Operators of coastal, offshore and chemical plants keep instruments and valves in closed cabinets in areas where explosive gas may be present. In cold weather these cabinets frost up, and condensation ruins what is inside. They need a flat electric heater panel, with its own wiring box, that is screwed to a cabinet's floor or wall, wired once and left on all season. It must run safely if nobody looks at it for a year. Salt air is normal.

Existing cabinets have four M6 screws on 760 x 397 mm, used with 18 mm washers. A screw can be up to 8 mm off along the length or 3 mm off across it, not both.

The maker is a medium-sized builder of industrial electrical equipment. It cuts, presses, folds, machines, welds and paints metal, and assembles and tests wiring. Regular suppliers provide castings, plastic and rubber parts, plating and certified electrical components.

| Subject | Target or limit |
|---|---|
| Yearly volume | 300 |
| Heat output | 1000 W +-10% at 0 °C air, 230 V |
| Supply | 50/60 Hz, 16 A breaker; cable 11 to 15 mm, cores to 4 mm² |
| Cable entries | M25 x 1.5, at least two spare |
| Gas areas | zones 1 and 2, IEC 60079; no surface above 200 °C |
| Air temperature | -50 to +50 °C |
| Wiring protection | IP66 |
| Room, without site cables | 1150 x 480 x 95 mm |
| Mass | 21 kg at most |
| Hand push on the top, 50 mm pad | 200 N anywhere, no lasting dent |
| Hand pull on the wiring box | 150 N, no lasting bend |
| Factory cost | 900 euros at most; 3000 euros for tooling |

# The design

**Heat that limits itself**

The heater stays on unattended in gas, so the first question is what stops it overheating. A plain resistance element keeps its power as the air warms, so it would need a certified temperature limiter. A self-regulating cable loses power as it warms. The type I choose gives 66 W/m at 10 °C and nothing at 180 °C, which is already below the 200 °C limit. With nothing that switches, I can use increased safety for the wiring and avoid a heavy flameproof housing.

I estimate that the cable sheds 0.37 W/m per kelvin in still air. In air at 0 °C it then settles at 92 °C, where 0.37 x 92 = 34 W/m. So 1000 W needs about 30 m of it.

**Thirty metres between four screws**

The cable is 12 x 6 mm and may not bend tighter than 25 mm. On edge, with room for a holder between turns, I can lay it at 14 mm pitch. Thirty metres then cover 30 x 0.014 = 0.42 m². The screws are 397 mm apart and their washers and feet need room, so the coil gets about 360 mm of width. Even if I use the full 1150 mm and leave 150 mm for wiring, one layer has only 1.0 x 0.36 = 0.36 m². One layer loses.

I therefore stack two panels, 870 x 360 x 24 mm, with 26 mm of air between them; a thicker cover makes the upper one 24.7 mm high. Each holds 15.2 m in ten turns. The bend radius falls from 110 mm outside by 9 mm a turn, to 29 mm inside. The upper panel sits in air that I take as 15 K warmer, so it gives 31.3 W/m. The total is 15.2 x (34.1 + 31.3) = 994 W.

Air has to rise through both panels. Floor and cover share 418 holes of 18 mm in twelve fields, on a staggered 15 mm grid that leaves webs of 3.2 mm. Painted steel would have hundreds of cut edges to rust in salt air, so the sheet is 316L stainless, passivated. The tooling budget rules out press dies for 600 trays and 600 covers a year. A turret punch makes the repeated holes with a few standard tools and a brake folds the sheet. The cover is punched from its inside face, so that no burr faces the cable. The burrs face the hand instead, so the outside must be brushed smooth before folding.

**Keeping a hand off the cable**

The tray is 1.52 mm thick. The lower cover is 1.21 mm, to save mass, and the upper one, which a hand can push, is 1.9 mm. Each cover lies 2.3 mm above the cable, so it needs support between its edges. Four cross combs stand under the solid bands between hole fields. Each is a 25 mm wide channel with one slotted web that reaches the cover, so it places the turns and carries the load as well. The combs face alternate ways, which brings the middle two webs to 115 mm apart instead of 138. Four lighter combs hold the turns at the corners, and two saddles hold the splice. The cable's slots are 6.6 mm wide, with rounded tips, and their edges are brushed or tumbled because the cable slides past them. The holders are laser-cut, folded and spot-welded to the tray.

The cover stops at a seam beside the splice, and a separate strip covers the last 64 mm. Both sheets fold down there to stiffen the seam. Blind rivets hold them, because a failed panel is changed whole.

**Feet for two panels**

Each tray has four bosses pressed 6 mm out of its floor. The lower tray stands on them on the cabinet. The upper tray stands on them on four Z-shaped brackets, so one tray serves both levels. A bracket is 2.66 mm sheet, 40 mm wide and 50 mm high, riveted to the lower tray's side, with an M5 clinch nut for the upper tray. Its foot has a cross slot that lets an M6 screw move 10 mm along or 4 mm across with the washer still flat on the foot.

**A box on the end**

The terminals are 39 mm high, too tall for the 26 mm gap. A box on top of the panels would break the 95 mm height limit. It goes beyond one end, on a 1.9 mm carrier plate. The plate's short edges lean far out, so that the brake's wider die can fold them.

A hand pulling 150 N at the middle of the box tries to pry the carrier off the tray, 68 mm beyond the end of the tray's flat underside. One row of rivets 11 mm inside that line would see 150 x 68 / 11 = 930 N. A tongue takes a second row 52 mm inside, where the same moment needs only 150 x 68 / 52 = 200 N. I weld the tray's two corner seams at this end, so that the end wall passes load into the sides. The pull also reaches the two near brackets: 150 x 914 / 760 = 180 N, or 90 N for each rivet.

The box is 92 x 112 x 64.5 mm. A cast or drawn box needs tooling that 300 a year won't repay. I fold the floor and two walls as a U from 1.9 mm sheet and weld on two flat ends and a flat rim. The lid's screws stand in the rim, outside the seal and the wiring space. Standoffs stop the lid 4.1 mm above the rim, so a 5 mm silicone gasket is always squeezed by 18%, however hard someone tightens the screws.

Glands, breather, plugs, terminals, rail, cable, splices and fasteners are bought, with certificates where the gas rules ask for them. Nine terminals stand on a 35 mm rail: two line, two neutral, two spare and three earth. Bridges feed both panels in parallel. The supply gland is 32 mm off the middle, so a 15 mm cable passes the terminal row by 3.5 mm.

**Order of work**

The holders are pinned and welded into each tray. The box is welded, set on its carrier and fitted with its entries, then riveted to the lower tray while the floor is still open. Terminals follow, then the lower cable, its covers and the brackets. The upper tray is screwed on empty, then wound, wired and closed. The lid with its glued gasket comes last, after the electrical tests.

**Against the brief**

- Output: 994 W by estimate, to be tested. Fair values for heat loss give 900 to 1110 W, so the type test may change the cable length.
- Surface: in air at 50 °C the same sums give 117 °C for the lower cable and 124 °C for the upper. That is below the limit by estimate; to be tested.
- Supply: met for the cable, as the terminals take 6 mm² and the gland 11 to 15 mm; a resistive load suits 50 and 60 Hz. Running current is 1000 / 230 = 4.35 A. The cold start may reach about 26 A at 0 °C and halve in about a minute; whether the 16 A breaker holds, above all at -50 °C, is to be tested.
- Entries: met, with three plugged M25 spares for the two asked.
- Zones: missed when the heater lies flat, because water can gather in the box; to be tested for a heater that hangs with its box down.
- -50 to +50 °C and IP66: to be tested.
- A year unattended in salt air: not shown. Warm 316L can crack in chlorides, and brass entries sit on stainless steel; both have to be checked at their working temperatures before release.
- Fixings: met, 10 mm along or 4 mm across, against 8 or 3 mm.
- Room: met, 1019 x 424 x 83 mm over gland, rivet and screw heads, within 1150 x 480 x 95 mm.
- Mass: met as drawn, 20.1 kg of 21; the missing drain and any thicker sheet or added support must fit in the 0.9 kg left.
- Push on the top: not shown yet, to be worked out and tested. With an upper cover of 1.21 mm, 200 N in the middle would bring it just to yield at one spot. In the middle of an end field I would expect about 90 N to bring it to yield and down to the cable. A cover of 1.52 mm would bear only about 90 x (1.52 / 1.21)² = 140 N there. At 1.9 mm it bears about 90 x (1.9 / 1.21)² = 220 N, and 200 N bends it by 2.3 x 200 / 90 x (1.21 / 1.9)³ = 1.3 mm, short of the cable. That margin is too thin for an estimate, and the end strip, still 1.21 mm, has no sum yet. Where a closer sum falls short, the sheet must be thicker or get another support. The load test must press on the end fields, which have little to spare, on the strip and on the middle too.
- Pull on the box: met by estimate. With the pull at the box's middle I would expect 140 MPa in a carrier of 1.52 mm against a yield of 230 MPa, but at the box's outer end 140 x 114 / 68 = 235 MPa. The carrier's 1.9 mm sheet brings that to about 235 x (1.52 / 1.9)² = 150 MPa; to be tested at both places.
- Cost: not costed; parts, work and tools must be priced against the 900 and 3000 euros before release. No piece needs a press die or a mould; the gasket needs a steel-rule die, and the tray's bosses a forming tool in the turret punch.

Two faults remain. The breather drains only when the heater hangs with its box down, not when it lies flat. Water could then gather under live terminals, so the box also needs a certified drain in its floor; how to fit it, with 4.1 mm below the carrier under the box and 12 mm of height still free, has to be worked out. The model below doesn't have this drain yet, and the heater can't be released until it is in. And no step levels the punched sheets, so their flatness needs watching: a levelling pass must be added before folding, and in the trays before the bosses are formed, as rollers would crush them, unless the first sheets prove flat without it.

design.py (build123d, millimetres) builds the pieces and their assembly, and ends with product, the parts list, where each made piece names the folder of its shop programs. Its other words: joins: how the copies of a body hold; order: each copy with the way it comes from, and how far; stands: false if it is held, hung or bolted down; mounted: what a wall, door or bench holds; set: formed after fitting; yearly: how many are made in a year; spec: the ratings, loads, sizes and flows of such a product; harnesses: wires and cables with their ends, holds and runs, cut to length.

FILE: design.py
"""Explosion-protected enclosure heater, 230 V 1000 W: two panels and a junction box."""
from math import copysign, cos, radians, sin, sqrt, tan
from build123d import *

THIN, MEDIUM, THICK, HEAVY = 1.21, 1.52, 1.9, 2.66  # 316L sheet; every inside bend radius is one thickness
CORNER_GAP, RELIEF, RELIEF_W = 0.2, 0.8, 2

# Panels: x from the far end, z from a tray's underside
PANEL_L, PANEL_W, PANEL_H = 870, 360, 24
BOSS_D, BOSS_H, BOSS_HOLE = 11, 6, 6  # a tray stands on them, on the cabinet or on the brackets
LEVELS = (BOSS_H, 56)
TRAY_T, WALL_H = MEDIUM, PANEL_H - THIN
FIELD_X, GRID, FACE_HOLE = 401, 15, 18
FIELD_HALF, SIDE_FIELD = 400, 122.5
VENT_D, VENT_PITCH, VENT_Z = 11.5, 20, 11.4
SIDE_VENTS = [PANEL_L / 2 + i * VENT_PITCH for i in range(-21, 22)]
END_VENTS = [i * VENT_PITCH for i in range(-8, 9)]
EARTH_Y, LEAD_Y = END_VENTS[:2]
EARTH_HOLE, EARTH_LEAD = 6.4, ((930, -188), (960, -262))
FIX_X, BOSS_Y = (FIELD_X - 380, FIELD_X + 380), 160
BOSSES = [(x, s * BOSS_Y) for x in FIX_X for s in (-1, 1)]
SEAM_X, SEAM_GAP = 806, 0.8
PARTITION_Y, PARTITION_H = (-165, 120), 22  # both covers fold down at the seam, beside the cable
NOTCH_Y = (PARTITION_Y[0] - RELIEF_W, 160)
FLANGE_H, FAR_WALL_H = 21.5, 20.8  # the cover's lap over the far end wall, which ends below the cover's bend
LIP_L, TAB_L, TAB_W = 6.5, 13, 12  # lips stiffen the side walls, tabs take the covers' rivets
LIPS = ((405, 718, LIP_L), (SEAM_X, 32, TAB_L))  # middle, length and reach
RIVET_D, RIVET_HOLE, RIVET_Y, SEAM_RIVET = 3, 3.1, 172, 10
HEAD_HOLE = 3.8  # under a rivet's head, where it takes up the bends' tolerance
COVER_RIVETS = [(x, s * RIVET_Y) for x in (PANEL_L / 2, SEAM_X - SEAM_RIVET) for s in (-1, 1)]
STRIP_RIVETS = [(SEAM_X + SEAM_RIVET, s * RIVET_Y) for s in (-1, 1)]
PLATE_W, PLATE_L, PLATE_R, PLATE_AT, PLATE_HOLES = 40, 96, 1, (835, 120.5), (-43, 43)
PLATE_RIVETS = [(PLATE_AT[0], PLATE_AT[1] + y) for y in PLATE_HOLES]

# Heating cable: 66 W/m at 10 C, falling to nothing at 180 C; in still air it sheds 0.37 W/m a kelvin.
# In air of 0 C it settles at 92 C and 34 W/m, or 31 W/m in the upper panel's warmer air; at 50 C it nears 120 C.
# So 1000 W takes two flat spirals of 15.2 m, on edge
CABLE_W, CABLE_H, CABLE_Z = 6, 12, 14.5
TURNS, TURN_PITCH, OUTER_TURN, STRAIGHT = 10, 14, 164, 220
OUTER_R, R_STEP, TAIL_R = 110, 9, 30
TAIL_X, TAIL_Y, SEAL_X = (690, 760), 145, 530
SPLICE_X, SPLICE_Y, SADDLE_Y = 825, 105, (20, 85)
SPLICE_L, SPLICE_W, SPLICE_H, SOCKET = 100, 14, 15, 20
CLIP_Y, CLIP_T, CLIP_REACH, LEAD_D = -70, THIN, 11, 8.5
COMB_H, COMB_FOOT, COMB_END, SLOT_PLAY, TOOTH_R = WALL_H - TRAY_T, 15, 4.5, 0.6, 2
PILOT_X = 8  # pins through two holes place each comb on the tray for spot welding
COMB_X, CHANNEL_W, CHANNEL_LIP = (-179, -69, 69, 179), 25, 6.5  # the cross combs also carry the cover
CROSS_SLOTS = [s * (OUTER_TURN - TURN_PITCH * (k + 0.25)) for s in (-1, 1) for k in range(TURNS)]
ARC_INSET = 1 - 1 / sqrt(2)
CORNER_SLOTS = [k * sqrt(2) * (TURN_PITCH - R_STEP * ARC_INSET) for k in range(TURNS)]

# Brackets and carrier; a bracket's shelf reaches in under the upper tray
BRACKET_W, BRACKET_H, FOOT_L, SHELF_L, FOOT_R = 40, LEVELS[1] - BOSS_H, 32, 30, 5
BRACKET_RIVET_Z = 18.3
FIX_SLOT, FIX_OUT, SLOT_ACROSS, SLOT_ALONG = 6.6, 18.5, 15, 28  # M6 with ISO 7093 washers on 760 x 397
M5_HOLE, CLINCH_HOLE = 5.5, 6.4
CARRIER_X, CARRIER_L, CARRIER_H = 902, 204, LEVELS[0]
CARRIER_BEND, CARRIER_NOTCH = 40, 7.6  # its edges lean out, to be long enough for the brake's die
TONGUE_L, TONGUE_W, TONGUE_R = 46, 330, 8  # it reaches under the tray to a second row of rivets
CARRIER_RIVETS = [(x, s * y) for x in (815, 856) for y in (50, 150) for s in (-1, 1)]
CLIP_RIVET, TAIL_HOLE = (SPLICE_X + CLIP_REACH, CLIP_Y), 7  # the carrier clears this rivet's tail

# Junction box: x from its middle, z from its underside
BOX_X, BOX_L, BOX_W, BOX_H = 935, 92, 112, 64.5  # the lid stays 3 from the upper panel, for the fixings' play
RIM_L, RIM_W, RIM_R = 119, 139, 3
LID_L, LID_W, LID_H = 124, 144, 9
LID_SCREWS = [(sx * 51.5, sy * 61.5) for sx in (-1, 1) for sy in (-1, 1)]
STANDOFF_D, STANDOFF_H = 7.1, 6  # they stop the lid with the gasket squeezed by 18%
GASKET_L, GASKET_W, GASKET_T, GASKET_BAND, GASKET_R = 112, 132, 5, 6, 18  # 30 Shore A
GASKET_NOTCH = 4.5  # radius round each standoff
ENTRY_PLAY, ENTRY_THREAD, SEAL_T, LOCKNUT_T = 0.4, 9, 1.5, 4  # IEC 60423, pitch 1.5
ACROSS_FLATS, GLAND_L = {20: 24, 25: 30}, {20: 35, 25: 35}
# An entry: its wall's bearing, its place along that wall, its height and its thread
LEAD_ENTRIES = [(270, -26.5, 18, 20), (270, 26.5, 18, 20)]
SUPPLY_ENTRY, DRAIN_ENTRY = (0, 32, 28, 25), (0, -32, 28, 25)  # a 15 mm cable passes the terminals by 3.5
PLUG_ENTRIES = [(270, 0, 39, 25), (90, -20, 39, 25), (90, 20, 39, 25)]
FRONT_ENTRIES = [SUPPLY_ENTRY, DRAIN_ENTRY]
LARGE_ENTRIES = FRONT_ENTRIES + PLUG_ENTRIES
RAIL_L, RAIL_W, RAIL_H, RAIL_TROUGH, RAIL_T = 86, 35, 7.5, 27, 1  # IEC 60715 hat rail
RAIL_STUDS, STUD_D, STUD_L, STUD_FLANGE = (-28, 28), 4, 7, 0.8  # welded on, so the floor has no hole
RAIL_PITCH, FLANGE_NUT_H = 25, 4.5
BOX_STUD_L, BOX_STUD_Z = 12, 18  # the box's own M6 earth stud; a washer seats round its flange
# The screwed feet of the earth terminals clamp the row at both ends.
# The supply goes to the second earth terminal and the first line and neutral ones, far from its gland
BLOCK_L, BLOCK_H, MOUTH_Z = 42, 39, 19
SMALL_W, LIVE_W, EARTH_W, BARRIER_W = 5.2, 8.2, 10.2, 1.5
ROW = [EARTH_W] * 2 + [LIVE_W, LIVE_W, BARRIER_W] * 2 + [SMALL_W] * 2 + [EARTH_W]
SMALL_X, LIVE_X, PE_X, BARRIER_X = ([sum(ROW[:i]) + (w - RAIL_L) / 2 for i, w in enumerate(ROW) if w == width]
                                    for width in (SMALL_W, LIVE_W, EARTH_W, BARRIER_W))
LINE_X, NEUTRAL_X = LIVE_X[:2], LIVE_X[2:]
NUT_H, WASHER_T, SPRING_T = 5.2, 1.6, 0.5  # M6
LUG_T, LUG_L, LUG_BARREL = 1, 16, 3  # DIN 46234 6-6
LUG_SEAT = SPRING_T + NUT_H

UP = (Align.CENTER, Align.CENTER, Align.MIN)
DOWN = (Align.CENTER, Align.CENTER, Align.MAX)
CUT = Mode.SUBTRACT


def face_holes():
    """Twelve fields of staggered holes, mirrored about both middle lines."""
    grid = [(i, j) for i in range(14) for j in range(12) if (i + j) % 2 == 0]
    quarter = [(FIELD_HALF - i * GRID, j) for i, j in grid
               if (0 < i < 10 and i + j <= 10) or (i + j >= 14 and j >= 2)]
    quarter += [(SIDE_FIELD + (i - 3) * GRID, j) for i, j in grid if 1 <= i <= 5 and j >= 2]
    quarter += [((i - 1) * GRID, j) for i in range(1, 5) for j in range(2, 12) if (i + j) % 2]
    return sorted({(FIELD_X + sx * x, sy * j * GRID) for x, j in quarter for sx in (-1, 1) for sy in (-1, 1)})


def spiral():
    """Corners of the cable's turns, from the outside in: x, y, bend radius and quadrant."""
    corners = []
    for n in range(4 * TURNS - 2):
        sx, sy = ((-1, 1), (-1, -1), (1, -1), (1, 1))[n % 4]
        before, after = (OUTER_TURN - m * TURN_PITCH / 4 for m in (n, n + 1))
        x, y = (before, after) if n % 2 else (after, before)
        corners.append((FIELD_X + sx * (STRAIGHT + x), sy * y, OUTER_R - n // 4 * R_STEP, sx, sy))
    return corners


def entry(bearing, along=0, z=0, thread=None):
    """The place of an entry on the box's outside, z outward."""
    reach = (BOX_W if bearing % 180 else BOX_L) / 2
    return Rot(0, 0, bearing) * Plane.YZ.offset(reach).location * Pos(along, z)


def folded(t, *points):
    """Section of a sheet bent along a middle line."""
    with BuildSketch() as section:
        with BuildLine():
            FilletPolyline(*points, radius=1.5 * t)
        trace(line_width=t)
    return section.sketch


def pan(length, width, height, t, relief):
    """A floor with four folded walls, lapped corner seams and corner reliefs."""
    with BuildPart() as part:
        Box(length, width, height, align=UP)
        fillet(part.edges().group_by(Axis.Z)[0], 2 * t)
        with BuildPart(Plane.XY.offset(t), mode=CUT) as room:
            Box(length - 2 * t, width - 2 * t, height, align=UP)
            fillet(room.edges().group_by(Axis.Z)[0], t)
        with GridLocations(length - t, width - 2 * t - CORNER_GAP, 2, 2):
            Box(t, CORNER_GAP, height, align=UP, mode=CUT)
        notch = 2 * (2 * t + relief)
        with GridLocations(length, width, 2, 2):
            Box(notch, notch, notch, mode=CUT)
    return part.part


def far_end_holes(rivet_hole):
    with BuildSketch() as holes:
        with Locations([(y, VENT_Z) for y in END_VENTS]):
            Circle(VENT_D / 2)
        with Locations((-RIVET_Y, VENT_Z), (RIVET_Y, VENT_Z)):
            Circle(rivet_hole / 2)
    return holes.sketch


def make_tray():
    """The two corner seams at the box end are welded, so the end wall takes the box's load into the sides."""
    root, wall, top = WALL_H - 2 * TRAY_T - RELIEF, (PANEL_W - TRAY_T) / 2, WALL_H - TRAY_T / 2
    with BuildPart() as tray:
        with Locations(((PANEL_L + THIN) / 2, 0)):
            add(pan(PANEL_L - THIN, PANEL_W, WALL_H, TRAY_T, RELIEF))
        with Locations((THIN, 0, FAR_WALL_H)):
            Box(2 * THICK, PANEL_W, WALL_H, align=UP, mode=CUT)
        for x, width, reach in LIPS:
            with Locations((x, 0, root)):
                Box(width + 2 * RELIEF_W, PANEL_W, WALL_H, align=UP, mode=CUT)
            with BuildSketch(Plane.YZ.offset(x)):
                add(folded(TRAY_T, (wall, root), (wall, top), (PANEL_W / 2 - reach, top)))
                mirror(about=Plane.YZ)
            extrude(amount=width / 2, both=True)
        with Locations([(PANEL_L / 2, s * (PANEL_W - LIP_L - TAB_L) / 2, top) for s in (-1, 1)]):
            Box(TAB_W, TAB_L - LIP_L, TRAY_T)
        with Locations([(x, y, WALL_H) for x, y in COVER_RIVETS + STRIP_RIVETS]):
            Hole(RIVET_HOLE / 2, TRAY_T)
        with Locations(BOSSES):
            Cone(BOSS_D / 2, BOSS_D / 2 + BOSS_H, BOSS_H, align=DOWN)
            with Locations((0, 0, TRAY_T)):
                Cone(BOSS_D / 2, BOSS_D / 2 + BOSS_H, BOSS_H, align=DOWN, mode=CUT)
            Cylinder(BOSS_HOLE / 2, BOSS_H, align=DOWN, mode=CUT)
        with BuildSketch():  # the floor repeats the cover's fields
            with Locations(face_holes()):
                Circle(FACE_HOLE / 2)
            with Locations(CARRIER_RIVETS):
                Circle(HEAD_HOLE / 2)
            with Locations(CLIP_RIVET, *TRAY_PILOTS):
                Circle(RIVET_HOLE / 2)
        extrude(amount=TRAY_T, mode=CUT)
        with BuildSketch(Plane.XZ):
            with Locations([(x, VENT_Z) for x in SIDE_VENTS]):
                Circle(VENT_D / 2)
            with Locations([(x, BRACKET_RIVET_Z) for x in FIX_X]):
                Circle(RIVET_HOLE / 2)
        extrude(amount=PANEL_W / 2, both=True, mode=CUT)
        with BuildSketch(Plane.YZ):
            add(far_end_holes(RIVET_HOLE))
        extrude(amount=2 * TRAY_T, mode=CUT)
        with BuildSketch(Plane.YZ.offset(PANEL_L)):
            with Locations([(y, VENT_Z) for y in END_VENTS[1:]]):
                Circle(VENT_D / 2)
            with Locations((EARTH_Y, VENT_Z)):
                Circle(EARTH_HOLE / 2)
        extrude(amount=-TRAY_T, mode=CUT)
    return tray.part


def seam_notch(x, t=THIN):
    """The cut-back of a cover's edge along its partition and over the cable."""
    with BuildSketch() as notch, Locations((x, sum(NOTCH_Y) / 2)):
        Rectangle(2 * (2 * t + RELIEF), NOTCH_Y[1] - NOTCH_Y[0])
    return notch.sketch


def partition(x, inward, t=THIN):
    """A cover's edge at x, folded down to the tray's floor."""
    top, wall = WALL_H + t / 2, x + inward * t / 2
    with BuildPart() as part:
        with BuildSketch(Plane.XZ.offset(-sum(PARTITION_Y) / 2)):
            add(folded(t, (wall, PANEL_H - PARTITION_H), (wall, top), (x + inward * (2 * t + RELIEF), top)))
        extrude(amount=(PARTITION_Y[1] - PARTITION_Y[0]) / 2, both=True)
    return part.part


def cover_sheet(t):
    """A cover of thickness t; its inside faces stay in place, so a thicker one grows outward."""
    wall, top, end = THIN - t / 2, WALL_H + t / 2, SEAM_X - SEAM_GAP
    with BuildPart() as cover:
        with BuildSketch(Plane.XZ):
            add(folded(t, (wall, PANEL_H - FLANGE_H), (wall, top), (end, top)))
        extrude(amount=PANEL_W / 2, both=True)
        extrude(seam_notch(end, t), PANEL_H + t, mode=CUT)
        add(partition(end, -1, t))
        with BuildSketch(Plane.XY.offset(WALL_H)):
            with Locations(face_holes() + BOSSES):
                Circle(FACE_HOLE / 2)
            with Locations(COVER_RIVETS):
                Circle(HEAD_HOLE / 2)
        extrude(amount=t, mode=CUT)
        with BuildSketch(Plane.YZ.offset(THIN)):
            add(far_end_holes(HEAD_HOLE))
        extrude(amount=-t, mode=CUT)
    return cover.part


def make_cover():
    return cover_sheet(THIN)


def make_top_cover():
    """The upper panel's cover, thicker to bear a hand's push."""
    return cover_sheet(THICK)


def make_end_cover():
    with BuildPart() as cover:
        with BuildSketch(Plane.XY.offset(WALL_H)):
            with Locations(((SEAM_X + PANEL_L) / 2, 0)):
                Rectangle(PANEL_L - SEAM_X, PANEL_W)
            add(seam_notch(SEAM_X), mode=CUT)
            with Locations(STRIP_RIVETS):
                Circle(HEAD_HOLE / 2, mode=CUT)
            with Locations(PLATE_RIVETS):
                Circle(RIVET_HOLE / 2, mode=CUT)
        extrude(amount=THIN)
        add(partition(SEAM_X, 1))
    return cover.part


def comb_span(slots, width, end=COMB_END):
    return min(slots) - width / 2 - end, max(slots) + width / 2 + end


def pilots(slots, width, x=PILOT_X):
    return [(x, y) for y in comb_span(slots, width, 0)]


def angle_section():
    return folded(THIN, (0, COMB_H), (0, THIN / 2), (COMB_FOOT - THIN / 2, THIN / 2))


def comb(section, slots, width, height, pilot_x=PILOT_X):
    """A folded section along y with round-tipped teeth; the cable drops in with play, and the cover shuts the slots."""
    start, end = comb_span(slots, width)
    with BuildPart() as part:
        with BuildSketch(Plane.XZ.offset(-(start + end) / 2)):
            add(section)
        extrude(amount=(end - start) / 2, both=True)
        with BuildSketch(Plane.YZ):
            with Locations([(y, CABLE_Z - TRAY_T) for y in slots]):
                add(comb_slot(width, height))
        extrude(amount=CHANNEL_W, both=True, mode=CUT)
        fillet(part.edges().filter_by(Axis.X).group_by(Axis.Z)[-1], TOOTH_R)
        with Locations(pilots(slots, width, pilot_x)):
            Hole(RIVET_HOLE / 2)
    return part.part


def comb_slot(width, height):
    with BuildSketch() as slot, Locations((0, COMB_H - height / 2)):
        SlotOverall(2 * COMB_H, width + SLOT_PLAY, rotation=90)
    return slot.sketch


def make_cross_comb():
    web = (CHANNEL_W - MEDIUM) / 2
    channel = folded(MEDIUM, (-web, COMB_H), (-web, MEDIUM / 2), (web, MEDIUM / 2), (web, CHANNEL_LIP))
    return comb(channel, CROSS_SLOTS, CABLE_W, CABLE_H, pilot_x=0)


def make_corner_comb():
    return comb(angle_section(), CORNER_SLOTS, CABLE_W, CABLE_H)


def make_splice_saddle():
    return comb(angle_section(), [0], SPLICE_W, SPLICE_H)


def make_rating_plate():
    with BuildPart() as plate:
        with BuildSketch():
            RectangleRounded(PLATE_W, PLATE_L, PLATE_R)
            with Locations([(0, y) for y in PLATE_HOLES]):
                Circle(HEAD_HOLE / 2, mode=CUT)
        extrude(amount=THIN)
    return plate.part


def cross_slot():
    with BuildSketch() as slot, Locations((0, -FIX_OUT)):
        SlotOverall(SLOT_ALONG, FIX_SLOT)
        SlotOverall(SLOT_ACROSS, FIX_SLOT, rotation=90)
    return slot.sketch


def make_bracket():
    half = HEAVY / 2
    with BuildPart() as bracket:
        with BuildSketch(Plane.YZ):
            add(folded(HEAVY, (-FOOT_L, half), (-half, half), (-half, BRACKET_H - half), (SHELF_L, BRACKET_H - half)))
        extrude(amount=BRACKET_W / 2, both=True)
        upright = bracket.edges().filter_by(Axis.Z).group_by(Axis.Y)
        fillet(upright[0] + upright[-1], FOOT_R)
        extrude(cross_slot(), HEAVY, mode=CUT)
        with Locations(Plane.XZ * Pos(0, LEVELS[0] + BRACKET_RIVET_Z)):
            Cylinder(RIVET_HOLE / 2, HEAVY, align=UP, mode=CUT)
        with Locations((0, PANEL_W / 2 - BOSS_Y, BRACKET_H)):
            Hole(CLINCH_HOLE / 2, HEAVY)
    return bracket.part


def shoulders():
    """The two corners that are cut from the carrier beside its tongue."""
    with BuildSketch() as corners, Locations([(-CARRIER_L / 2, s * (TONGUE_W / 2 + TONGUE_L)) for s in (-1, 1)]):
        RectangleRounded(2 * TONGUE_L, 2 * TONGUE_L, TONGUE_R)
    return corners.sketch


def carrier_section(span):
    angle = radians(CARRIER_BEND)
    top, toe, tip = CARRIER_H - THICK / 2, THICK / 2 * cos(angle), (span - THICK * sin(angle)) / 2
    knee = tip - (top - toe) / tan(angle)
    return folded(THICK, (-tip, toe), (-knee, top), (knee, top), (tip, toe))


def make_carrier():
    with BuildPart() as carrier:
        for plane, span, length in ((Plane.XZ, CARRIER_L, PANEL_W), (Plane.YZ, PANEL_W, CARRIER_L)):
            with BuildSketch(plane):
                add(carrier_section(span))
            extrude(amount=length / 2 - CARRIER_NOTCH, both=True)
        extrude(shoulders(), CARRIER_H, mode=CUT)
        with Locations([(x - CARRIER_X, y, CARRIER_H) for x, y in CARRIER_RIVETS]):
            Hole(RIVET_HOLE / 2)
        with Locations(Pos(-CARRIER_X, 0, CARRIER_H) * Pos(CLIP_RIVET)):
            Hole(TAIL_HOLE / 2)
    return carrier.part


def make_box():
    """Floor and side walls in one U, closed by the back and the front."""
    wall = (BOX_W - THICK) / 2
    with BuildPart() as box:
        with BuildSketch(Plane.YZ):
            add(folded(THICK, (-wall, BOX_H), (-wall, THICK / 2), (wall, THICK / 2), (wall, BOX_H)))
        extrude(amount=BOX_L / 2 - THICK, both=True)
        for hole in LEAD_ENTRIES + PLUG_ENTRIES:
            with Locations(entry(*hole)):
                Hole((hole[3] + ENTRY_PLAY) / 2, THICK)
    return box.part


def box_end(entries):
    with BuildPart() as end:
        with BuildSketch() as plate:
            Rectangle(BOX_W, BOX_H, align=(Align.CENTER, Align.MIN))
            fillet(plate.vertices().group_by(Axis.Y)[0], 2 * THICK)
            for _, along, z, thread in entries:
                with Locations((along, z)):
                    Circle((thread + ENTRY_PLAY) / 2, mode=CUT)
        extrude(amount=THICK)
    return end.part


def make_box_back():
    return box_end([])


def make_box_front():
    return box_end(FRONT_ENTRIES)


def make_rim():
    with BuildPart() as rim:
        with BuildSketch():
            RectangleRounded(RIM_L, RIM_W, RIM_R)
            RectangleRounded(BOX_L - 2 * THICK, BOX_W - 2 * THICK, RIM_R, mode=CUT)
            with Locations(LID_SCREWS):
                Circle(STANDOFF_D / 2, mode=CUT)
        extrude(amount=THICK)
    return rim.part


def make_gasket():
    # Drawn at its free thickness, so it stands into the rim by its squeeze
    with BuildPart() as gasket:
        with BuildSketch():
            Rectangle(GASKET_L, GASKET_W)
            with Locations([(x + copysign(GASKET_NOTCH, x), y + copysign(GASKET_NOTCH, y)) for x, y in LID_SCREWS]):
                RectangleRounded(4 * GASKET_NOTCH, 4 * GASKET_NOTCH, GASKET_NOTCH, mode=CUT)
            RectangleRounded(GASKET_L - 2 * GASKET_BAND, GASKET_W - 2 * GASKET_BAND, GASKET_R, mode=CUT)
        extrude(amount=GASKET_T)
    return gasket.part


def make_lid():
    with BuildPart() as lid:
        with Locations(Location((0, 0, THICK), (180, 0, 0))):
            add(pan(LID_L, LID_W, LID_H, THICK, 0))
        with Locations([(x, y, THICK) for x, y in LID_SCREWS]):
            Hole(M5_HOLE / 2)
    return lid.part


# Bought parts

def make_heating_cable():
    corners = [(SPLICE_X, TAIL_Y, TAIL_R), (TAIL_X[1], TAIL_Y, OUTER_R), (TAIL_X[0], OUTER_TURN, OUTER_R)] + spiral()
    start, end = (SPLICE_X, SPLICE_Y - SOCKET), (SEAL_X, corners[-1][1])
    with BuildPart() as cable:
        with BuildLine():
            FilletPolyline(start, *[c[:2] for c in corners], end, radius=[c[2] for c in corners])
        with BuildSketch(Plane(start, x_dir=(1, 0, 0), z_dir=(0, 1, 0))):
            SlotOverall(CABLE_H, CABLE_W, rotation=90)
        sweep()
    return cable.part


def boot(width, length):
    """A sealed sleeve along x over an end of the heating cable."""
    with BuildPart() as part:
        with BuildSketch(Plane.YZ):
            SlotOverall(SPLICE_H, width, rotation=90)
        extrude(amount=length)
        with BuildSketch(Plane.YZ):
            SlotOverall(CABLE_H, CABLE_W, rotation=90)
        extrude(amount=SOCKET, mode=CUT)
    return part.part


def make_splice():
    return boot(SPLICE_W, SPLICE_L)


def make_end_seal():
    return boot(9, 35)


def ring(outside, bore, height, hexagon=False):
    with BuildPart() as part:
        with BuildSketch():
            if hexagon:
                RegularPolygon(outside / 2, 6, major_radius=False)
                Circle(0.56 * outside, mode=Mode.INTERSECT)
            else:
                Circle(outside / 2)
            if bore:
                Circle(bore / 2, mode=CUT)
        extrude(amount=height)
    return part.part


def turned(*profile):
    with BuildPart() as part:
        with BuildSketch(Plane.XZ):
            Polygon(*profile, align=None)
        revolve(axis=Axis.Z)
    return part.part


def make_rivet(grip):
    r = RIVET_D / 2
    return turned((0.9, 0.9), (2, 0.75), (3, 0.3), (3, 0), (r, 0), (r, -grip), (2.2, -grip), (2.2, -grip - 1.2),
                  (r, -grip - 2.2), (0.9, -grip - 2.2))


def make_weld_stud(d, length):
    r, flange = d / 2, d / 2 + 0.75
    return turned((0, 0), (flange, 0), (flange, STUD_FLANGE), (r, STUD_FLANGE), (r, length), (0, length))


def make_clinch_nut():
    shank = CLINCH_HOLE / 2
    return turned((2.5, -0.9), (shank, -0.9), (shank, 0), (4.35, 0), (4.35, 2), (2.5, 2))


def make_flange_nut():
    with BuildPart() as nut:
        add([ring(7, STUD_D, FLANGE_NUT_H, hexagon=True), ring(10, STUD_D, 1)])
    return nut.part


def make_earth_bolt():
    with BuildPart() as bolt:
        add(ring(10, 0, 4, hexagon=True))
        Cylinder(3, 20, align=DOWN)
    return bolt.part


def make_ring_lug():
    with BuildPart() as lug:
        with BuildSketch():
            Circle(5.5)
            Rectangle(6, LUG_L, align=(Align.CENTER, Align.MAX))
            Circle(EARTH_HOLE / 2, mode=CUT)
        extrude(amount=LUG_T)
        with Locations(Location((0, -LUG_L, LUG_BARREL), (-90, 0, 0))):
            Cylinder(2.8, 6, align=UP)
            Cylinder(1.8, 6, align=UP, mode=CUT)
    return lug.part


def make_grommet():
    bore, neck, lip = LEAD_D / 2, VENT_D / 2, VENT_D / 2 + 2
    return turned((bore, 2), (lip, 2), (lip, 0), (neck, 0), (neck, -TRAY_T),
                  (neck + 0.8, -TRAY_T), (neck - 0.5, -TRAY_T - 3), (bore, -TRAY_T - 3))


def make_screw(d, length, head_d, head_h):
    with BuildPart() as screw:
        Cylinder(head_d / 2, head_h, align=UP)
        fillet(screw.edges().sort_by(Axis.Z)[-1], head_h / 2)
        Cylinder(d / 2, length, align=DOWN)
        with Locations((0, 0, head_h)):
            Box(d, d / 5, head_h, mode=CUT)
            Box(d / 5, d, head_h, mode=CUT)
    return screw.part


def make_lead_clip():
    # Band and silicone lining are drawn as one, closed on the lead
    radius = LEAD_D / 2 + CLIP_T
    with BuildPart() as clip:
        with BuildSketch(Plane.XZ):
            Rectangle(CLIP_REACH + 5, CLIP_T, align=Align.MIN)
            with Locations((0, radius)):
                Circle(radius)
                Circle(LEAD_D / 2, mode=CUT)
        extrude(amount=5, both=True)
        with Locations((CLIP_REACH, 0)):
            Hole(RIVET_HOLE / 2)
    return clip.part


def make_plug(thread=25, head=5):
    with BuildPart() as plug:
        add(ring(ACROSS_FLATS[thread], 0, head, hexagon=True))
        Cylinder(thread / 2, ENTRY_THREAD, align=DOWN)
    return plug.part


def make_gland(thread, cable):
    """A round barrel on a hexagon, and a pressure screw, which squeezes the seal onto the cable."""
    length = GLAND_L[thread]
    with BuildPart() as gland:
        add(make_plug(thread, 8))
        Cylinder(ACROSS_FLATS[thread] / 2 - 0.25, length - 7, align=UP)
        with Locations((0, 0, length - 4)):
            Cylinder(thread / 2 + 1, 3, align=DOWN)
            add(ring(ACROSS_FLATS[thread], 0, 4, hexagon=True), rotation=(0, 0, 30))
        with Locations((0, 0, length)):
            CounterBoreHole(cable / 2, thread / 2 - 1.5, 14)
    return gland.part


def make_breather():
    with BuildPart() as breather:
        add(make_plug(head=11))
        Cylinder(6, 2 * ENTRY_THREAD, mode=CUT)
        Cylinder(6, 3)  # sintered filter
        with Locations((0, 0, 7)), PolarLocations(0, 3, start_angle=30):
            Cylinder(1.5, ACROSS_FLATS[25], rotation=(0, 90, 0), mode=CUT)
    return breather.part


def make_rail():
    lip, trough = RAIL_W / 2, RAIL_TROUGH / 2
    with BuildPart() as rail:
        with BuildSketch(Plane.YZ):
            Polygon((0, 0), (trough, 0), (trough, RAIL_H - RAIL_T), (lip, RAIL_H - RAIL_T), (lip, RAIL_H),
                    (trough - RAIL_T, RAIL_H), (trough - RAIL_T, RAIL_T), (0, RAIL_T), align=None)
            mirror(about=Plane.YZ)
        extrude(amount=RAIL_L / 2, both=True)
        with BuildSketch(), GridLocations(RAIL_PITCH, 0, 3, 1):
            SlotOverall(15, 6.2)
        extrude(amount=RAIL_T, mode=CUT)
    return rail.part


def make_rail_block(width):
    """A block whose foot hooks behind the lips of the IEC 60715 rail."""
    lip, slot = RAIL_W / 2 + 0.1, RAIL_T + 0.1
    with BuildPart() as block:
        Box(width, BLOCK_L, BLOCK_H, align=UP)
        chamfer(block.edges().filter_by(Axis.X).group_by(Axis.Z)[-1], 6)
        with BuildSketch(Plane.YZ):
            Polygon((lip, 0), (lip, -slot), (lip - 1.2, -slot), (lip - 1.2, -slot - 0.5), (lip + 0.2, -4),
                    (lip + 1.5, -4), (lip + 1.5, 0), align=None)
            mirror(about=Plane.YZ)
        extrude(amount=width / 2, both=True)
        with Locations((0, lip - 1, 0), (0, lip + 2.5, 0)):  # one hook is on a spring arm
            Box(width, 2, 11, align=UP, mode=CUT)
    return block.part


def make_terminal(width):
    with BuildPart() as terminal:
        add(make_rail_block(width))
        with Locations((0, 0, MOUTH_Z)), GridLocations(0, BLOCK_L, 1, 2):  # wire mouths
            Box(0.7 * width, 16, width - 1, mode=CUT)
        with Locations((0, 0, BLOCK_H)):
            Hole(1.5, 10)  # bridge shaft
            with GridLocations(0, 20, 1, 2):  # clamp screw shafts
                Hole(width / 2 - 1, 8)
    return terminal.part


def make_bridge():
    with BuildPart() as bridge:
        Box(2 * LIVE_W - 1, 5, 3, align=UP)
        with GridLocations(LIVE_W, 0, 2, 1):
            Cylinder(1.5, 10, align=DOWN)
    return bridge.part

# Places
PANELS = [Pos(0, 0, z) for z in LEVELS]
TOP_RIVETS = [*[Pos(x, y, WALL_H + THICK) for x, y in COVER_RIVETS],
              *[Location((THIN - THICK, s * RIVET_Y, VENT_Z), (0, -90, 0)) for s in (-1, 1)]]
BRACKETS = [Location((x, s * PANEL_W / 2, 0), (0, 0, 90 + 90 * s)) for x in FIX_X for s in (-1, 1)]
CORNER_COMBS = [Location((x - sx * r * ARC_INSET, y - sy * r * ARC_INSET, TRAY_T), (0, 0, 225 + 90 * n))
                for n, (x, y, r, sx, sy) in enumerate(spiral()[:4])]
# The cross combs face alternate ways, which shortens the cover's middle and end spans
CROSS_COMBS = [Location((FIELD_X + x, TURN_PITCH / 4, TRAY_T), (0, 0, 180 * n)) for n, x in enumerate(COMB_X)]
SADDLES = [Location((SPLICE_X, y, TRAY_T), (0, 0, 90)) for y in SADDLE_Y]
TRAY_PILOTS = [tuple((place * Pos(hole)).position)[:2]
               for places, holes in ((CROSS_COMBS, pilots(CROSS_SLOTS, CABLE_W, 0)), (SADDLES, pilots([0], SPLICE_W)),
                                     (CORNER_COMBS, pilots(CORNER_SLOTS, CABLE_W)))
               for place in places for hole in holes]
EARTHS = [Location((PANEL_L, EARTH_Y, z + VENT_Z), (0, 90, 0)) for z in LEVELS]
BOX = Pos(BOX_X, 0, CARRIER_H)
BOX_STUD = BOX * entry(0, 0, BOX_STUD_Z)
BOX_LUG_SEAT = BOX_STUD * Pos(0, 0, WASHER_T)
RAIL_TOP = BOX * Pos(0, 0, THICK + RAIL_H)
OUTSIDE, INSIDE = Pos(0, 0, SEAL_T), Pos(0, 0, -THICK - LOCKNUT_T)

if __name__ == "__main__":
    tray, cover, end_cover, bracket = make_tray(), make_cover(), make_end_cover(), make_bracket()
    cross_comb, corner_comb, saddle = make_cross_comb(), make_corner_comb(), make_splice_saddle()
    cable, splice, end_seal = make_heating_cable(), make_splice(), make_end_seal()
    clip, grommet = make_lead_clip(), make_grommet()
    rivet, carrier_rivet, long_rivet = (make_rivet(TRAY_T + t) for t in (THIN, THICK, HEAVY))
    plate_rivet, clinch_nut = make_rivet(2 * THIN), make_clinch_nut()
    panel_screw, lid_screw = make_screw(5, 10, 9.5, 3.7), make_screw(5, 8, 9.5, 3.7)
    earth_bolt, rail_stud, standoff = make_earth_bolt(), make_weld_stud(STUD_D, STUD_L), ring(STANDOFF_D, 5, STANDOFF_H)
    washer, nut, flange_nut = ring(12, 6.4, WASHER_T), ring(10, 6, NUT_H, hexagon=True), make_flange_nut()
    locks = {5: ring(10, 5.3, SPRING_T), 6: ring(12, 6.4, SPRING_T)}
    lugs = [e * Pos(0, 0, LUG_SEAT + LUG_T) for e in EARTHS] + [BOX_LUG_SEAT]
    boss_seats = [Pos(x, y, BRACKET_H + TRAY_T) for x, y in BOSSES]
    lid_seats = [BOX * Pos(x, y, BOX_H + STANDOFF_H + THICK) for x, y in LID_SCREWS]
    seals = {d: ring(flats + 2, d, SEAL_T) for d, flats in ACROSS_FLATS.items()}
    locknuts = {d: ring(flats, d, LOCKNUT_T, hexagon=True) for d, flats in ACROSS_FLATS.items()}
    lead_gland, plug, bridge, barrier = make_gland(20, LEAD_D), make_plug(), make_bridge(), make_rail_block(BARRIER_W)
    small_terminal, terminal, earth_terminal = make_terminal(SMALL_W), make_terminal(LIVE_W), make_terminal(EARTH_W)
    assembly = Compound(children=[
        *[p * tray for p in PANELS],  # Tray
        PANELS[0] * cover,  # Cover-1
        PANELS[1] * make_top_cover(),  # Top cover-1
        *[p * end_cover for p in PANELS],  # End cover
        *[p * c * cross_comb for p in PANELS for c in CROSS_COMBS],  # Cross comb
        *[p * c * corner_comb for p in PANELS for c in CORNER_COMBS],  # Corner comb
        *[p * s * saddle for p in PANELS for s in SADDLES],  # Splice saddle
        *[p * Pos(0, 0, CABLE_Z) * cable for p in PANELS],  # Heating cable
        *[p * Pos(SPLICE_X, SPLICE_Y, CABLE_Z) * Rot(0, 0, -90) * splice for p in PANELS],  # Splice
        *[p * Pos(SEAL_X - SOCKET, spiral()[-1][1], CABLE_Z) * end_seal for p in PANELS],  # End boot
        *[p * Pos(SPLICE_X, CLIP_Y, TRAY_T) * clip for p in PANELS],  # Lead clip
        *[p * Location((PANEL_L, LEAD_Y, VENT_Z), (0, 90, 0)) * grommet for p in PANELS],  # Grommet
        PANELS[1] * Pos(*PLATE_AT, PANEL_H) * make_rating_plate(),  # Rating plate-1
        *[PANELS[1] * Pos(x, y, PANEL_H + THIN) * plate_rivet for x, y in PLATE_RIVETS],  # Plate rivet
        *[PANELS[0] * Pos(x, y, TRAY_T) * carrier_rivet for x, y in CARRIER_RIVETS],  # Carrier rivet
        *[p * Pos(*CLIP_RIVET, TRAY_T + CLIP_T) * rivet for p in PANELS],  # Clip rivet
        *[p * Pos(x, y, PANEL_H) * rivet for p, holes in zip(PANELS, (COVER_RIVETS + STRIP_RIVETS, STRIP_RIVETS)) for x, y in holes],  # Cover rivet
        *[PANELS[0] * Location((0, s * RIVET_Y, VENT_Z), (0, -90, 0)) * rivet for s in (-1, 1)],  # Flange rivet
        *[PANELS[1] * place * carrier_rivet for place in TOP_RIVETS],  # Top rivet
        *[e * Location((0, 0, -TRAY_T), (180, 0, 0)) * earth_bolt for e in EARTHS],  # Earth bolt
        *[e * locks[6] for e in EARTHS],  # Earth lock washer
        *[e * Pos(0, 0, SPRING_T) * nut for e in EARTHS],  # Earth nut
        *[e * Pos(0, 0, LUG_SEAT) * make_ring_lug() for e in EARTHS],  # Ring lug
        *[e * washer for e in lugs],  # Lug washer
        *[e * Pos(0, 0, WASHER_T) * locks[6] for e in lugs],  # Lug lock washer
        *[e * Pos(0, 0, WASHER_T + SPRING_T) * nut for e in lugs],  # Lug nut
        *[b * bracket for b in BRACKETS],  # Bracket
        *[b * Location((0, -HEAVY, LEVELS[0] + BRACKET_RIVET_Z), (90, 0, 0)) * long_rivet for b in BRACKETS],  # Bracket rivet
        *[s * Pos(0, 0, SPRING_T) * panel_screw for s in boss_seats],  # Panel screw
        *[s * locks[5] for s in boss_seats],  # Panel lock washer
        *[Location((x, y, BRACKET_H - HEAVY), (180, 0, 0)) * clinch_nut for x, y in BOSSES],  # Panel nut
        Pos(CARRIER_X, 0, 0) * make_carrier(),  # Carrier-1
        BOX * make_box(),  # Box-1
        BOX * entry(180) * Pos(0, 0, -THICK) * make_box_back(),  # Box back-1
        BOX * entry(0) * Pos(0, 0, -THICK) * make_box_front(),  # Box front-1
        BOX_STUD * make_weld_stud(6, BOX_STUD_L),  # Box earth stud-1
        BOX_STUD * ring(16, 8.4, WASHER_T),  # Seat washer-1
        BOX * Pos(0, 0, BOX_H) * make_rim(),  # Rim-1
        *[BOX * Pos(x, y, BOX_H) * standoff for x, y in LID_SCREWS],  # Standoff
        BOX * Pos(0, 0, BOX_H + STANDOFF_H - GASKET_T) * make_gasket(),  # Gasket-1
        BOX * Pos(0, 0, BOX_H + STANDOFF_H) * make_lid(),  # Lid-1
        *[s * locks[5] for s in lid_seats],  # Lid lock washer
        *[s * Pos(0, 0, SPRING_T) * lid_screw for s in lid_seats],  # Lid screw
        *[BOX * entry(*e) * OUTSIDE * lead_gland for e in LEAD_ENTRIES],  # Lead gland
        BOX * entry(*SUPPLY_ENTRY) * OUTSIDE * make_gland(25, 11),  # Supply gland-1
        BOX * entry(*DRAIN_ENTRY) * OUTSIDE * make_breather(),  # Breather-1
        *[BOX * entry(*e) * OUTSIDE * plug for e in PLUG_ENTRIES],  # Stopping plug
        *[BOX * entry(*e) * seals[20] for e in LEAD_ENTRIES],  # Entry washer M20
        *[BOX * entry(*e) * seals[25] for e in LARGE_ENTRIES],  # Entry washer M25
        *[BOX * entry(*e) * INSIDE * locknuts[20] for e in LEAD_ENTRIES],  # Locknut M20
        *[BOX * entry(*e) * INSIDE * locknuts[25] for e in LARGE_ENTRIES],  # Locknut M25
        *[BOX * Pos(x, 0, THICK) * rail_stud for x in RAIL_STUDS],  # Rail stud
        BOX * Pos(0, 0, THICK) * make_rail(),  # Rail-1
        *[BOX * Pos(x, 0, THICK + RAIL_T) * flange_nut for x in RAIL_STUDS],  # Rail nut
        *[RAIL_TOP * Pos(x, 0) * small_terminal for x in SMALL_X],  # Spare terminal
        *[RAIL_TOP * Pos(x, 0) * terminal for x in LIVE_X],  # Terminal
        *[RAIL_TOP * Pos(x, 0) * barrier for x in BARRIER_X],  # End plate
        *[RAIL_TOP * Pos(x, 0) * earth_terminal for x in PE_X],  # Earth terminal
        *[RAIL_TOP * Pos(sum(pair) / 2, 0, BLOCK_H) * bridge for pair in (LINE_X, NEUTRAL_X)],  # Bridge
    ])


def copies(name, count, first=1):
    return [f"{name}-{first + i}" for i in range(count)]


def put(names, way=(0, 0, 1), travel=90):
    return {"put": [names] if isinstance(names, str) else names, "from": list(way), "travel": travel}


def holders(n):
    return copies("Cross comb", 4, 4 * n - 3) + copies("Corner comb", 4, 4 * n - 3) + copies("Splice saddle", 2, 2 * n - 1)


def tray_steps(n):
    return {"group": f"tray {n}", "steps": [
        {"put": [f"Tray-{n}"]}, put(holders(n)), put(f"Earth bolt-{n}", (-1, 0, 0), 25),
        put(f"Earth lock washer-{n}", (1, 0, 0), 25), put(f"Earth nut-{n}", (1, 0, 0), 25)]}


def cable_steps(n):
    # Splice and boot are made off on the bench and go in with the cable's ends
    return [{"put": [f"Heating cable-{n}"], "in_place": "wound"},
            {"put": [f"Splice-{n}", f"End boot-{n}"], "in_place": "threaded"},
            put(f"Grommet-{n}", (1, 0, 0), 10), put(f"Lead clip-{n}"), put(f"Clip rivet-{n}"),
            *[put(f"{name}-{n}", (1, 0, 0), 25) for name in ("Ring lug", "Lug washer", "Lug lock washer", "Lug nut")]]


def cover_steps(cover, end_cover, rivets, flange_rivets):
    return [put(cover), put(end_cover), put(rivets), put(flange_rivets, (-1, 0, 0))]


def bracket_steps(n, side):
    return [{"group": f"bracket {n}", "steps": [{"put": [f"Bracket-{n}"]}, put(f"Panel nut-{n}", BELOW, 8)]},
            put(f"@bracket {n}", (0, side, 0)), put(f"Bracket rivet-{n}", (0, side, 0))]


def entry_steps(fittings, entries):
    steps = []
    for n, (fitting, hole) in enumerate(zip(fittings, entries), 1):
        out = [round(v) for v in entry(*hole).z_axis.direction]
        steps += [put(f"Entry washer M{hole[3]}-{n}", out, 20), put(fitting, out, 20),
                  put(f"Locknut M{hole[3]}-{n}", [-v for v in out], 6)]
    return steps


def cold_lead(n):
    """From a panel's splice through clip, grommet and gland to its three terminals."""
    z, gland = LEVELS[n - 1], BOX * entry(*LEAD_ENTRIES[n - 1]) * OUTSIDE
    cores = [("L", f"Terminal-{n}", LINE_X, "brown", 2.2), ("N", f"Terminal-{n + 2}", NEUTRAL_X, "blue", 2.2),
             ("PE", f"Earth terminal-{2 * n - 1}", PE_X[::2], "green-yellow", 0)]
    ends = {"splice": {"on": f"Splice-{n}", "by": "lead",  # crimped to bus wires and braid in the sleeve
                       "at": [SPLICE_X, SPLICE_Y - SPLICE_L, z + CABLE_Z], "out": [0, -1, 0]},
            "strip": {"by": "strip", "at": list((gland * Pos(0, 0, -ENTRY_THREAD - 1)).position), "along": [0, 1, 0]}}
    for net, copy, xs, *_ in cores:
        mouth = RAIL_TOP * Pos(xs[n - 1], -BLOCK_L / 2, MOUTH_Z)
        ends[net] = {"on": copy, "by": "ferrule", "at": list(mouth.position), "out": [0, -1, 0]}
    outside, *tails = ((103, 55, 60, 65), (147, 65, 55, 70))[n - 1]  # each core reaches the rim; earth is the longest
    return {"name": f"Cold lead {n}", "after": f"Lead clip-{n}", "ends": ends,
            "holds": {"clip": {"by": f"Lead clip-{n}",
                               "at": [SPLICE_X, CLIP_Y, z + TRAY_T + CLIP_T + LEAD_D / 2], "along": [0, -1, 0]},
                      "grommet": {"by": f"Grommet-{n}", "at": [PANEL_L - TRAY_T / 2, LEAD_Y, z + VENT_Z], "along": [1, 0, 0]},
                      "gland": {"by": f"Lead gland-{n}", "at": list((gland * Pos(0, 0, 6)).position), "along": [0, 1, 0]}},
            "runs": [["splice", 78, "clip", 95, "grommet", outside, "gland", 16, "strip"],
                     *[["strip", free, core[0]] for free, core in zip(tails, cores)]],
            "cables": [{"kind": "3x2.5 cable, PTFE cores in a silicone sheath", "d": LEAD_D, "from": "splice", "to": "strip",
                        "cores": [[net, net, net, colour, amps] for net, _, _, colour, amps in cores]}],
            "wires": [[net, f"strip.{net}", f"{net}.1", f"2.5 mm2 PTFE {colour}", amps] for net, _, _, colour, amps in cores]}


def earth_lead(n):
    """The bonding wire from a panel's earth bolt, which goes on to the cabinet's earth."""
    # Only its first stretch is drawn; the site gives its length and far end
    z, (x, near), (end, far) = LEVELS[n - 1] + VENT_Z, *EARTH_LEAD
    return {"name": f"Earth lead {n}", "after": f"Ring lug-{n}",
            "ends": {"lug": {"on": f"Earth bolt-{n}", "drawn": f"Ring lug-{n}", "by": "ring M6",
                             "at": [PANEL_L + LUG_SEAT + LUG_BARREL, EARTH_Y - LUG_L, z], "out": [0, -1, 0], "row": [1, 0, 0]},
                     "site": {"by": "open", "at": [end, far, z], "out": [-1, 0, 0]}},
            "runs": [["lug", 153, [PANEL_L + 20, near, z], [x, near, z], [x, far, z], "site"]],
            "wires": [["PE", "lug.1", "site.1", "4 mm2 green-yellow"]]}


def made(folder, material="stainless steel 316L", finish="stainless steel"):
    return {"folder": folder, "material": material, "finish": finish}


def bought(name, material="stainless steel 316", finish="stainless steel"):
    return {"bought": name, "material": material, "finish": finish}


def brass(name, d, male=True):
    thread = {"male": male, "d": d, "pitch": 1.5, "from": [0, 0, 0], "to": [0, 0, -ENTRY_THREAD if male else LOCKNUT_T]}
    return {**bought(name, "brass", "brass"), "threads": [thread]}


def weld_stud(d, pitch, length):
    thread = {"male": True, "d": d, "pitch": pitch, "from": [0, 0, STUD_FLANGE], "to": [0, 0, length]}
    return {**bought(f"weld stud ISO 13918 PT M{d}x{length} A4"), "threads": [thread]}


ON_RAIL = [*copies("Earth terminal", 2), *copies("Terminal", 2), "End plate-1",
           *copies("Terminal", 2, 3), "End plate-2", *copies("Spare terminal", 2), "Earth terminal-3"]
BOX_ENDS = ("Box back-1", "Box front-1")
BELOW = (0, 0, -1)

product = {
    "name": "Explosion-protected enclosure heater with junction box",
    "yearly": 300,
    "pieces": {
        "Tray": made("tray"), "Cover": made("cover"), "Top cover": made("top_cover"), "End cover": made("end_cover"),
        "Cross comb": made("cross_comb"), "Corner comb": made("corner_comb"), "Splice saddle": made("splice_saddle"),
        "Bracket": made("bracket"), "Carrier": made("carrier"), "Rim": made("rim"), "Lid": made("lid"),
        "Box": made("box"), "Box back": made("box_back"), "Box front": made("box_front"),
        "Rating plate": made("rating_plate", finish="white paint"),
        "Gasket": made("gasket", "silicone", "grey rubber"),
        "Heating cable": {**bought("self-regulating PTC heating cable 230 V 500 W in air at 0 C: 15.2 m of "
                                   "66 W/m at 10 C, braided, Ex T3, 12 x 6", "FEP", "#c0282c plastic"), "grams": 1860},
        "Splice": bought("Ex splice kit for heating cable: three crimps in a sealed sleeve", "silicone", "black rubber"),
        "End boot": bought("Ex end boot for heating cable", "silicone", "grey rubber"),
        "Lead clip": bought("lined P-clip for 8.5 mm cable"),
        "Grommet": bought("grommet for 11.5 mm hole and 8.5 mm cable", "silicone", "black rubber"),
        **{f"{use} rivet": {**bought("blind rivet ISO 15983 3x6 A4"), "set": True}
           for use in ("Plate", "Clip", "Cover", "Flange")},
        **{f"{use} rivet": {**bought("blind rivet ISO 15983 3x8 A4"), "set": True} for use in ("Carrier", "Bracket", "Top")},
        **{name: bought(size) for name, size in {
            "Earth bolt": "ISO4017 M6x20", "Earth lock washer": "DIN137 M6", "Earth nut": "ISO4032 M6",
            "Lug washer": "ISO7089 M6", "Lug lock washer": "DIN137 M6", "Lug nut": "ISO4032 M6",
            "Panel screw": "ISO7045 M5x10", "Panel lock washer": "DIN137 M5", "Seat washer": "ISO7089 M8",
            "Lid screw": "ISO7045 M5x8", "Lid lock washer": "DIN137 M5"}.items()},
        "Ring lug": bought("tinned ring lug DIN 46234 M6 for 2.5 to 6 mm2", "copper", "tin"),
        "Standoff": bought("STANDOFF M5x6", "stainless steel 17-4PH"),  # hardened, to clinch into 316L
        "Panel nut": bought("CLINCH M5", "stainless steel 17-4PH"),
        "Rail stud": weld_stud(STUD_D, 0.7, STUD_L), "Box earth stud": weld_stud(6, 1, BOX_STUD_L),
        "Rail nut": {**bought("serrated flange nut M4 A4"), "threads": [  # its teeth bond the rail to the box
            {"male": False, "d": STUD_D, "pitch": 0.7, "from": [0, 0, 0], "to": [0, 0, FLANGE_NUT_H]}]},
        "Lead gland": brass("Ex e cable gland M20x1.5 IP66 for 6 to 10 mm cable", 20),
        "Supply gland": brass("Ex e cable gland M25x1.5 IP66 for 11 to 15 mm cable", 25),
        "Breather": brass("Ex e breather drain M25x1.5 IP66", 25),
        "Stopping plug": brass("Ex e stopping plug M25x1.5 IP66", 25),
        "Locknut M20": brass("gland locknut M20x1.5", 20, male=False),
        "Locknut M25": brass("gland locknut M25x1.5", 25, male=False),
        "Entry washer M20": bought("nylon entry thread washer M20 IP66", "PA6", "white plastic"),
        "Entry washer M25": bought("nylon entry thread washer M25 IP66", "PA6", "white plastic"),
        "Rail": bought("DIN rail 35 x 7.5, slotted, 86 long", "galvanised steel DX51D", "zinc steel"),
        "End plate": bought("snap-on partition plate for DIN rail", "PA6 V0", "grey plastic"),
        "Spare terminal": bought("Ex e rail terminal block 2.5 mm2 550 V 21 A", "PA6 V0", "grey plastic"),
        "Terminal": bought("Ex e rail terminal block 6 mm2 550 V 36 A", "PA6 V0", "grey plastic"),
        "Earth terminal": bought("Ex e rail earth terminal block 10 mm2", "PA6 V0", "#8fb82a plastic"),
        "Bridge": bought("plug-in bridge, 2 poles, pitch 8, 32 A", "copper", "red plastic"),
    },
    "joins": [
        *[[c, f"Tray-{n}", "weld"] for n in (1, 2) for c in holders(n)],  # spot welds
        *[[c, "Box-1", "weld"] for c in BOX_ENDS],  # TIG, tight, dressed flush
        *[["Rim-1", c, "weld"] for c in ("Box-1", *BOX_ENDS)],  # TIG, tight, all round the inside
        ["Box-1", "Carrier-1", "weld"],  # six spot welds
        *[[c, "Box-1", "weld"] for c in copies("Rail stud", 2)],  # capacitor discharge
        ["Box earth stud-1", "Box front-1", "weld"],  # capacitor discharge
        ["Gasket-1", "Lid-1", "glue"],  # RTV silicone adhesive on primer
        *[[f"Panel nut-{n}", f"Bracket-{n}", "press"] for n in (1, 2, 3, 4)],  # clinched
        *[[c, "Rim-1", "press"] for c in copies("Standoff", 4)],  # clinched; heads and grooves are not drawn
        *[[f"Splice-{n}", f"Heating cable-{n}", "crimp"] for n in (1, 2)],
        # A boot is stretched on and filled with sealant
        *[[f"End boot-{n}", f"Heating cable-{n}", "press"] for n in (1, 2)],
        *[[c, "Rail-1", "snap"] for c in ON_RAIL],  # the earth terminals' metal feet are then screwed tight
        *[[f"Bridge-{(n + 1) // 2}", f"Terminal-{n}", "press"] for n in (1, 2, 3, 4)],  # sprung plug-in pins
    ],
    "order": [
        tray_steps(1), {"put": ["@tray 1"]},
        {"group": "box", "steps": [
            {"put": ["Box-1"]}, put(copies("Rail stud", 2)), put("Box back-1", (-1, 0, 0)), put("Box front-1", (1, 0, 0)),
            put("Box earth stud-1", (1, 0, 0)), put("Rim-1"), put(copies("Standoff", 4), BELOW), put("Carrier-1", BELOW),
            put("Rail-1"), put(copies("Rail nut", 2)),
            *entry_steps(copies("Lead gland", 2), LEAD_ENTRIES),
            *entry_steps(["Supply gland-1", "Breather-1", *copies("Stopping plug", 3)], LARGE_ENTRIES),
            *[put(c, (1, 0, 0), 25) for c in ("Seat washer-1", "Lug washer-3", "Lug lock washer-3", "Lug nut-3")]]},
        put("@box", (1, 0, 0)), put(copies("Carrier rivet", len(CARRIER_RIVETS))),
        *[put(c) for c in ON_RAIL], put(copies("Bridge", 2)),
        *cable_steps(1),
        *cover_steps("Cover-1", "End cover-1", copies("Cover rivet", 6), copies("Flange rivet", 2)),
        *[step for n, side in enumerate((-1, 1, -1, 1), 1) for step in bracket_steps(n, side)],
        tray_steps(2), put("@tray 2"), put(copies("Panel lock washer", 4)), put(copies("Panel screw", 4)),
        {"group": "rated cover", "steps": [{"put": ["End cover-2"]}, put("Rating plate-1"), put(copies("Plate rivet", 2))]},
        *cable_steps(2),
        *cover_steps("Top cover-1", "@rated cover", copies("Top rivet", 4) + copies("Cover rivet", 2, 7),
                     copies("Top rivet", 2, 5)),
        {"group": "lid", "steps": [{"put": ["Lid-1"]}, put("Gasket-1", BELOW)]},
        put("@lid"), put(copies("Lid lock washer", 4)), put(copies("Lid screw", 4)),
    ],
    "harnesses": [cold_lead(1), cold_lead(2), earth_lead(1), earth_lead(2)],
    "stands": False,
    "mounted": copies("Bracket", 4),
    "spec": {
        # The site's 16 A, 6 kA breaker with earth leakage trip protects it; the cable limits its own temperature.
        # IP66 is that of the box and the cable's seals, once the supply cable is clamped in its gland.
        "volts": 230, "watts": 1000, "amps": 4.35, "hz": 50, "ka": 6, "ip": 66, "cooling": "AN",
        "size": [1019, 424, 83], "grams": 20100, "hot": {c: 120 for c in copies("Heating cable", 2)},
        "loads": [{"on": "Top cover-1", "newtons": 200, "way": [0, 0, -1], "at": [FIELD_X, 0, LEVELS[1] + WALL_H + THICK]},
                  {"on": "Box-1", "newtons": 150, "way": [0, 0, 1], "at": [BOX_X, 0, CARRIER_H + THICK]}],  # by hand
        "mates": [["Rail-1", "DIN rail"], ["Terminal-1", "DIN foot"], ["Earth terminal-1", "DIN foot"],
                  ["Supply gland-1", "gland M25"], ["Lead gland-1", "gland M20"],
                  ["Earth bolt-1", "stud M6"], ["Earth bolt-2", "stud M6"], ["Bracket-1", "mounting foot"],
                  ["Box earth stud-1", "stud M6", list(BOX_LUG_SEAT.position), [1, 0, 0]],
                  *[["Box front-1" if e in FRONT_ENTRIES else "Box-1", f"gland hole M{e[3]}",
                     list((BOX * entry(*e)).position), list(entry(*e).z_axis.direction)]
                    for e in LEAD_ENTRIES + LARGE_ENTRIES[:3]]],
    },
}
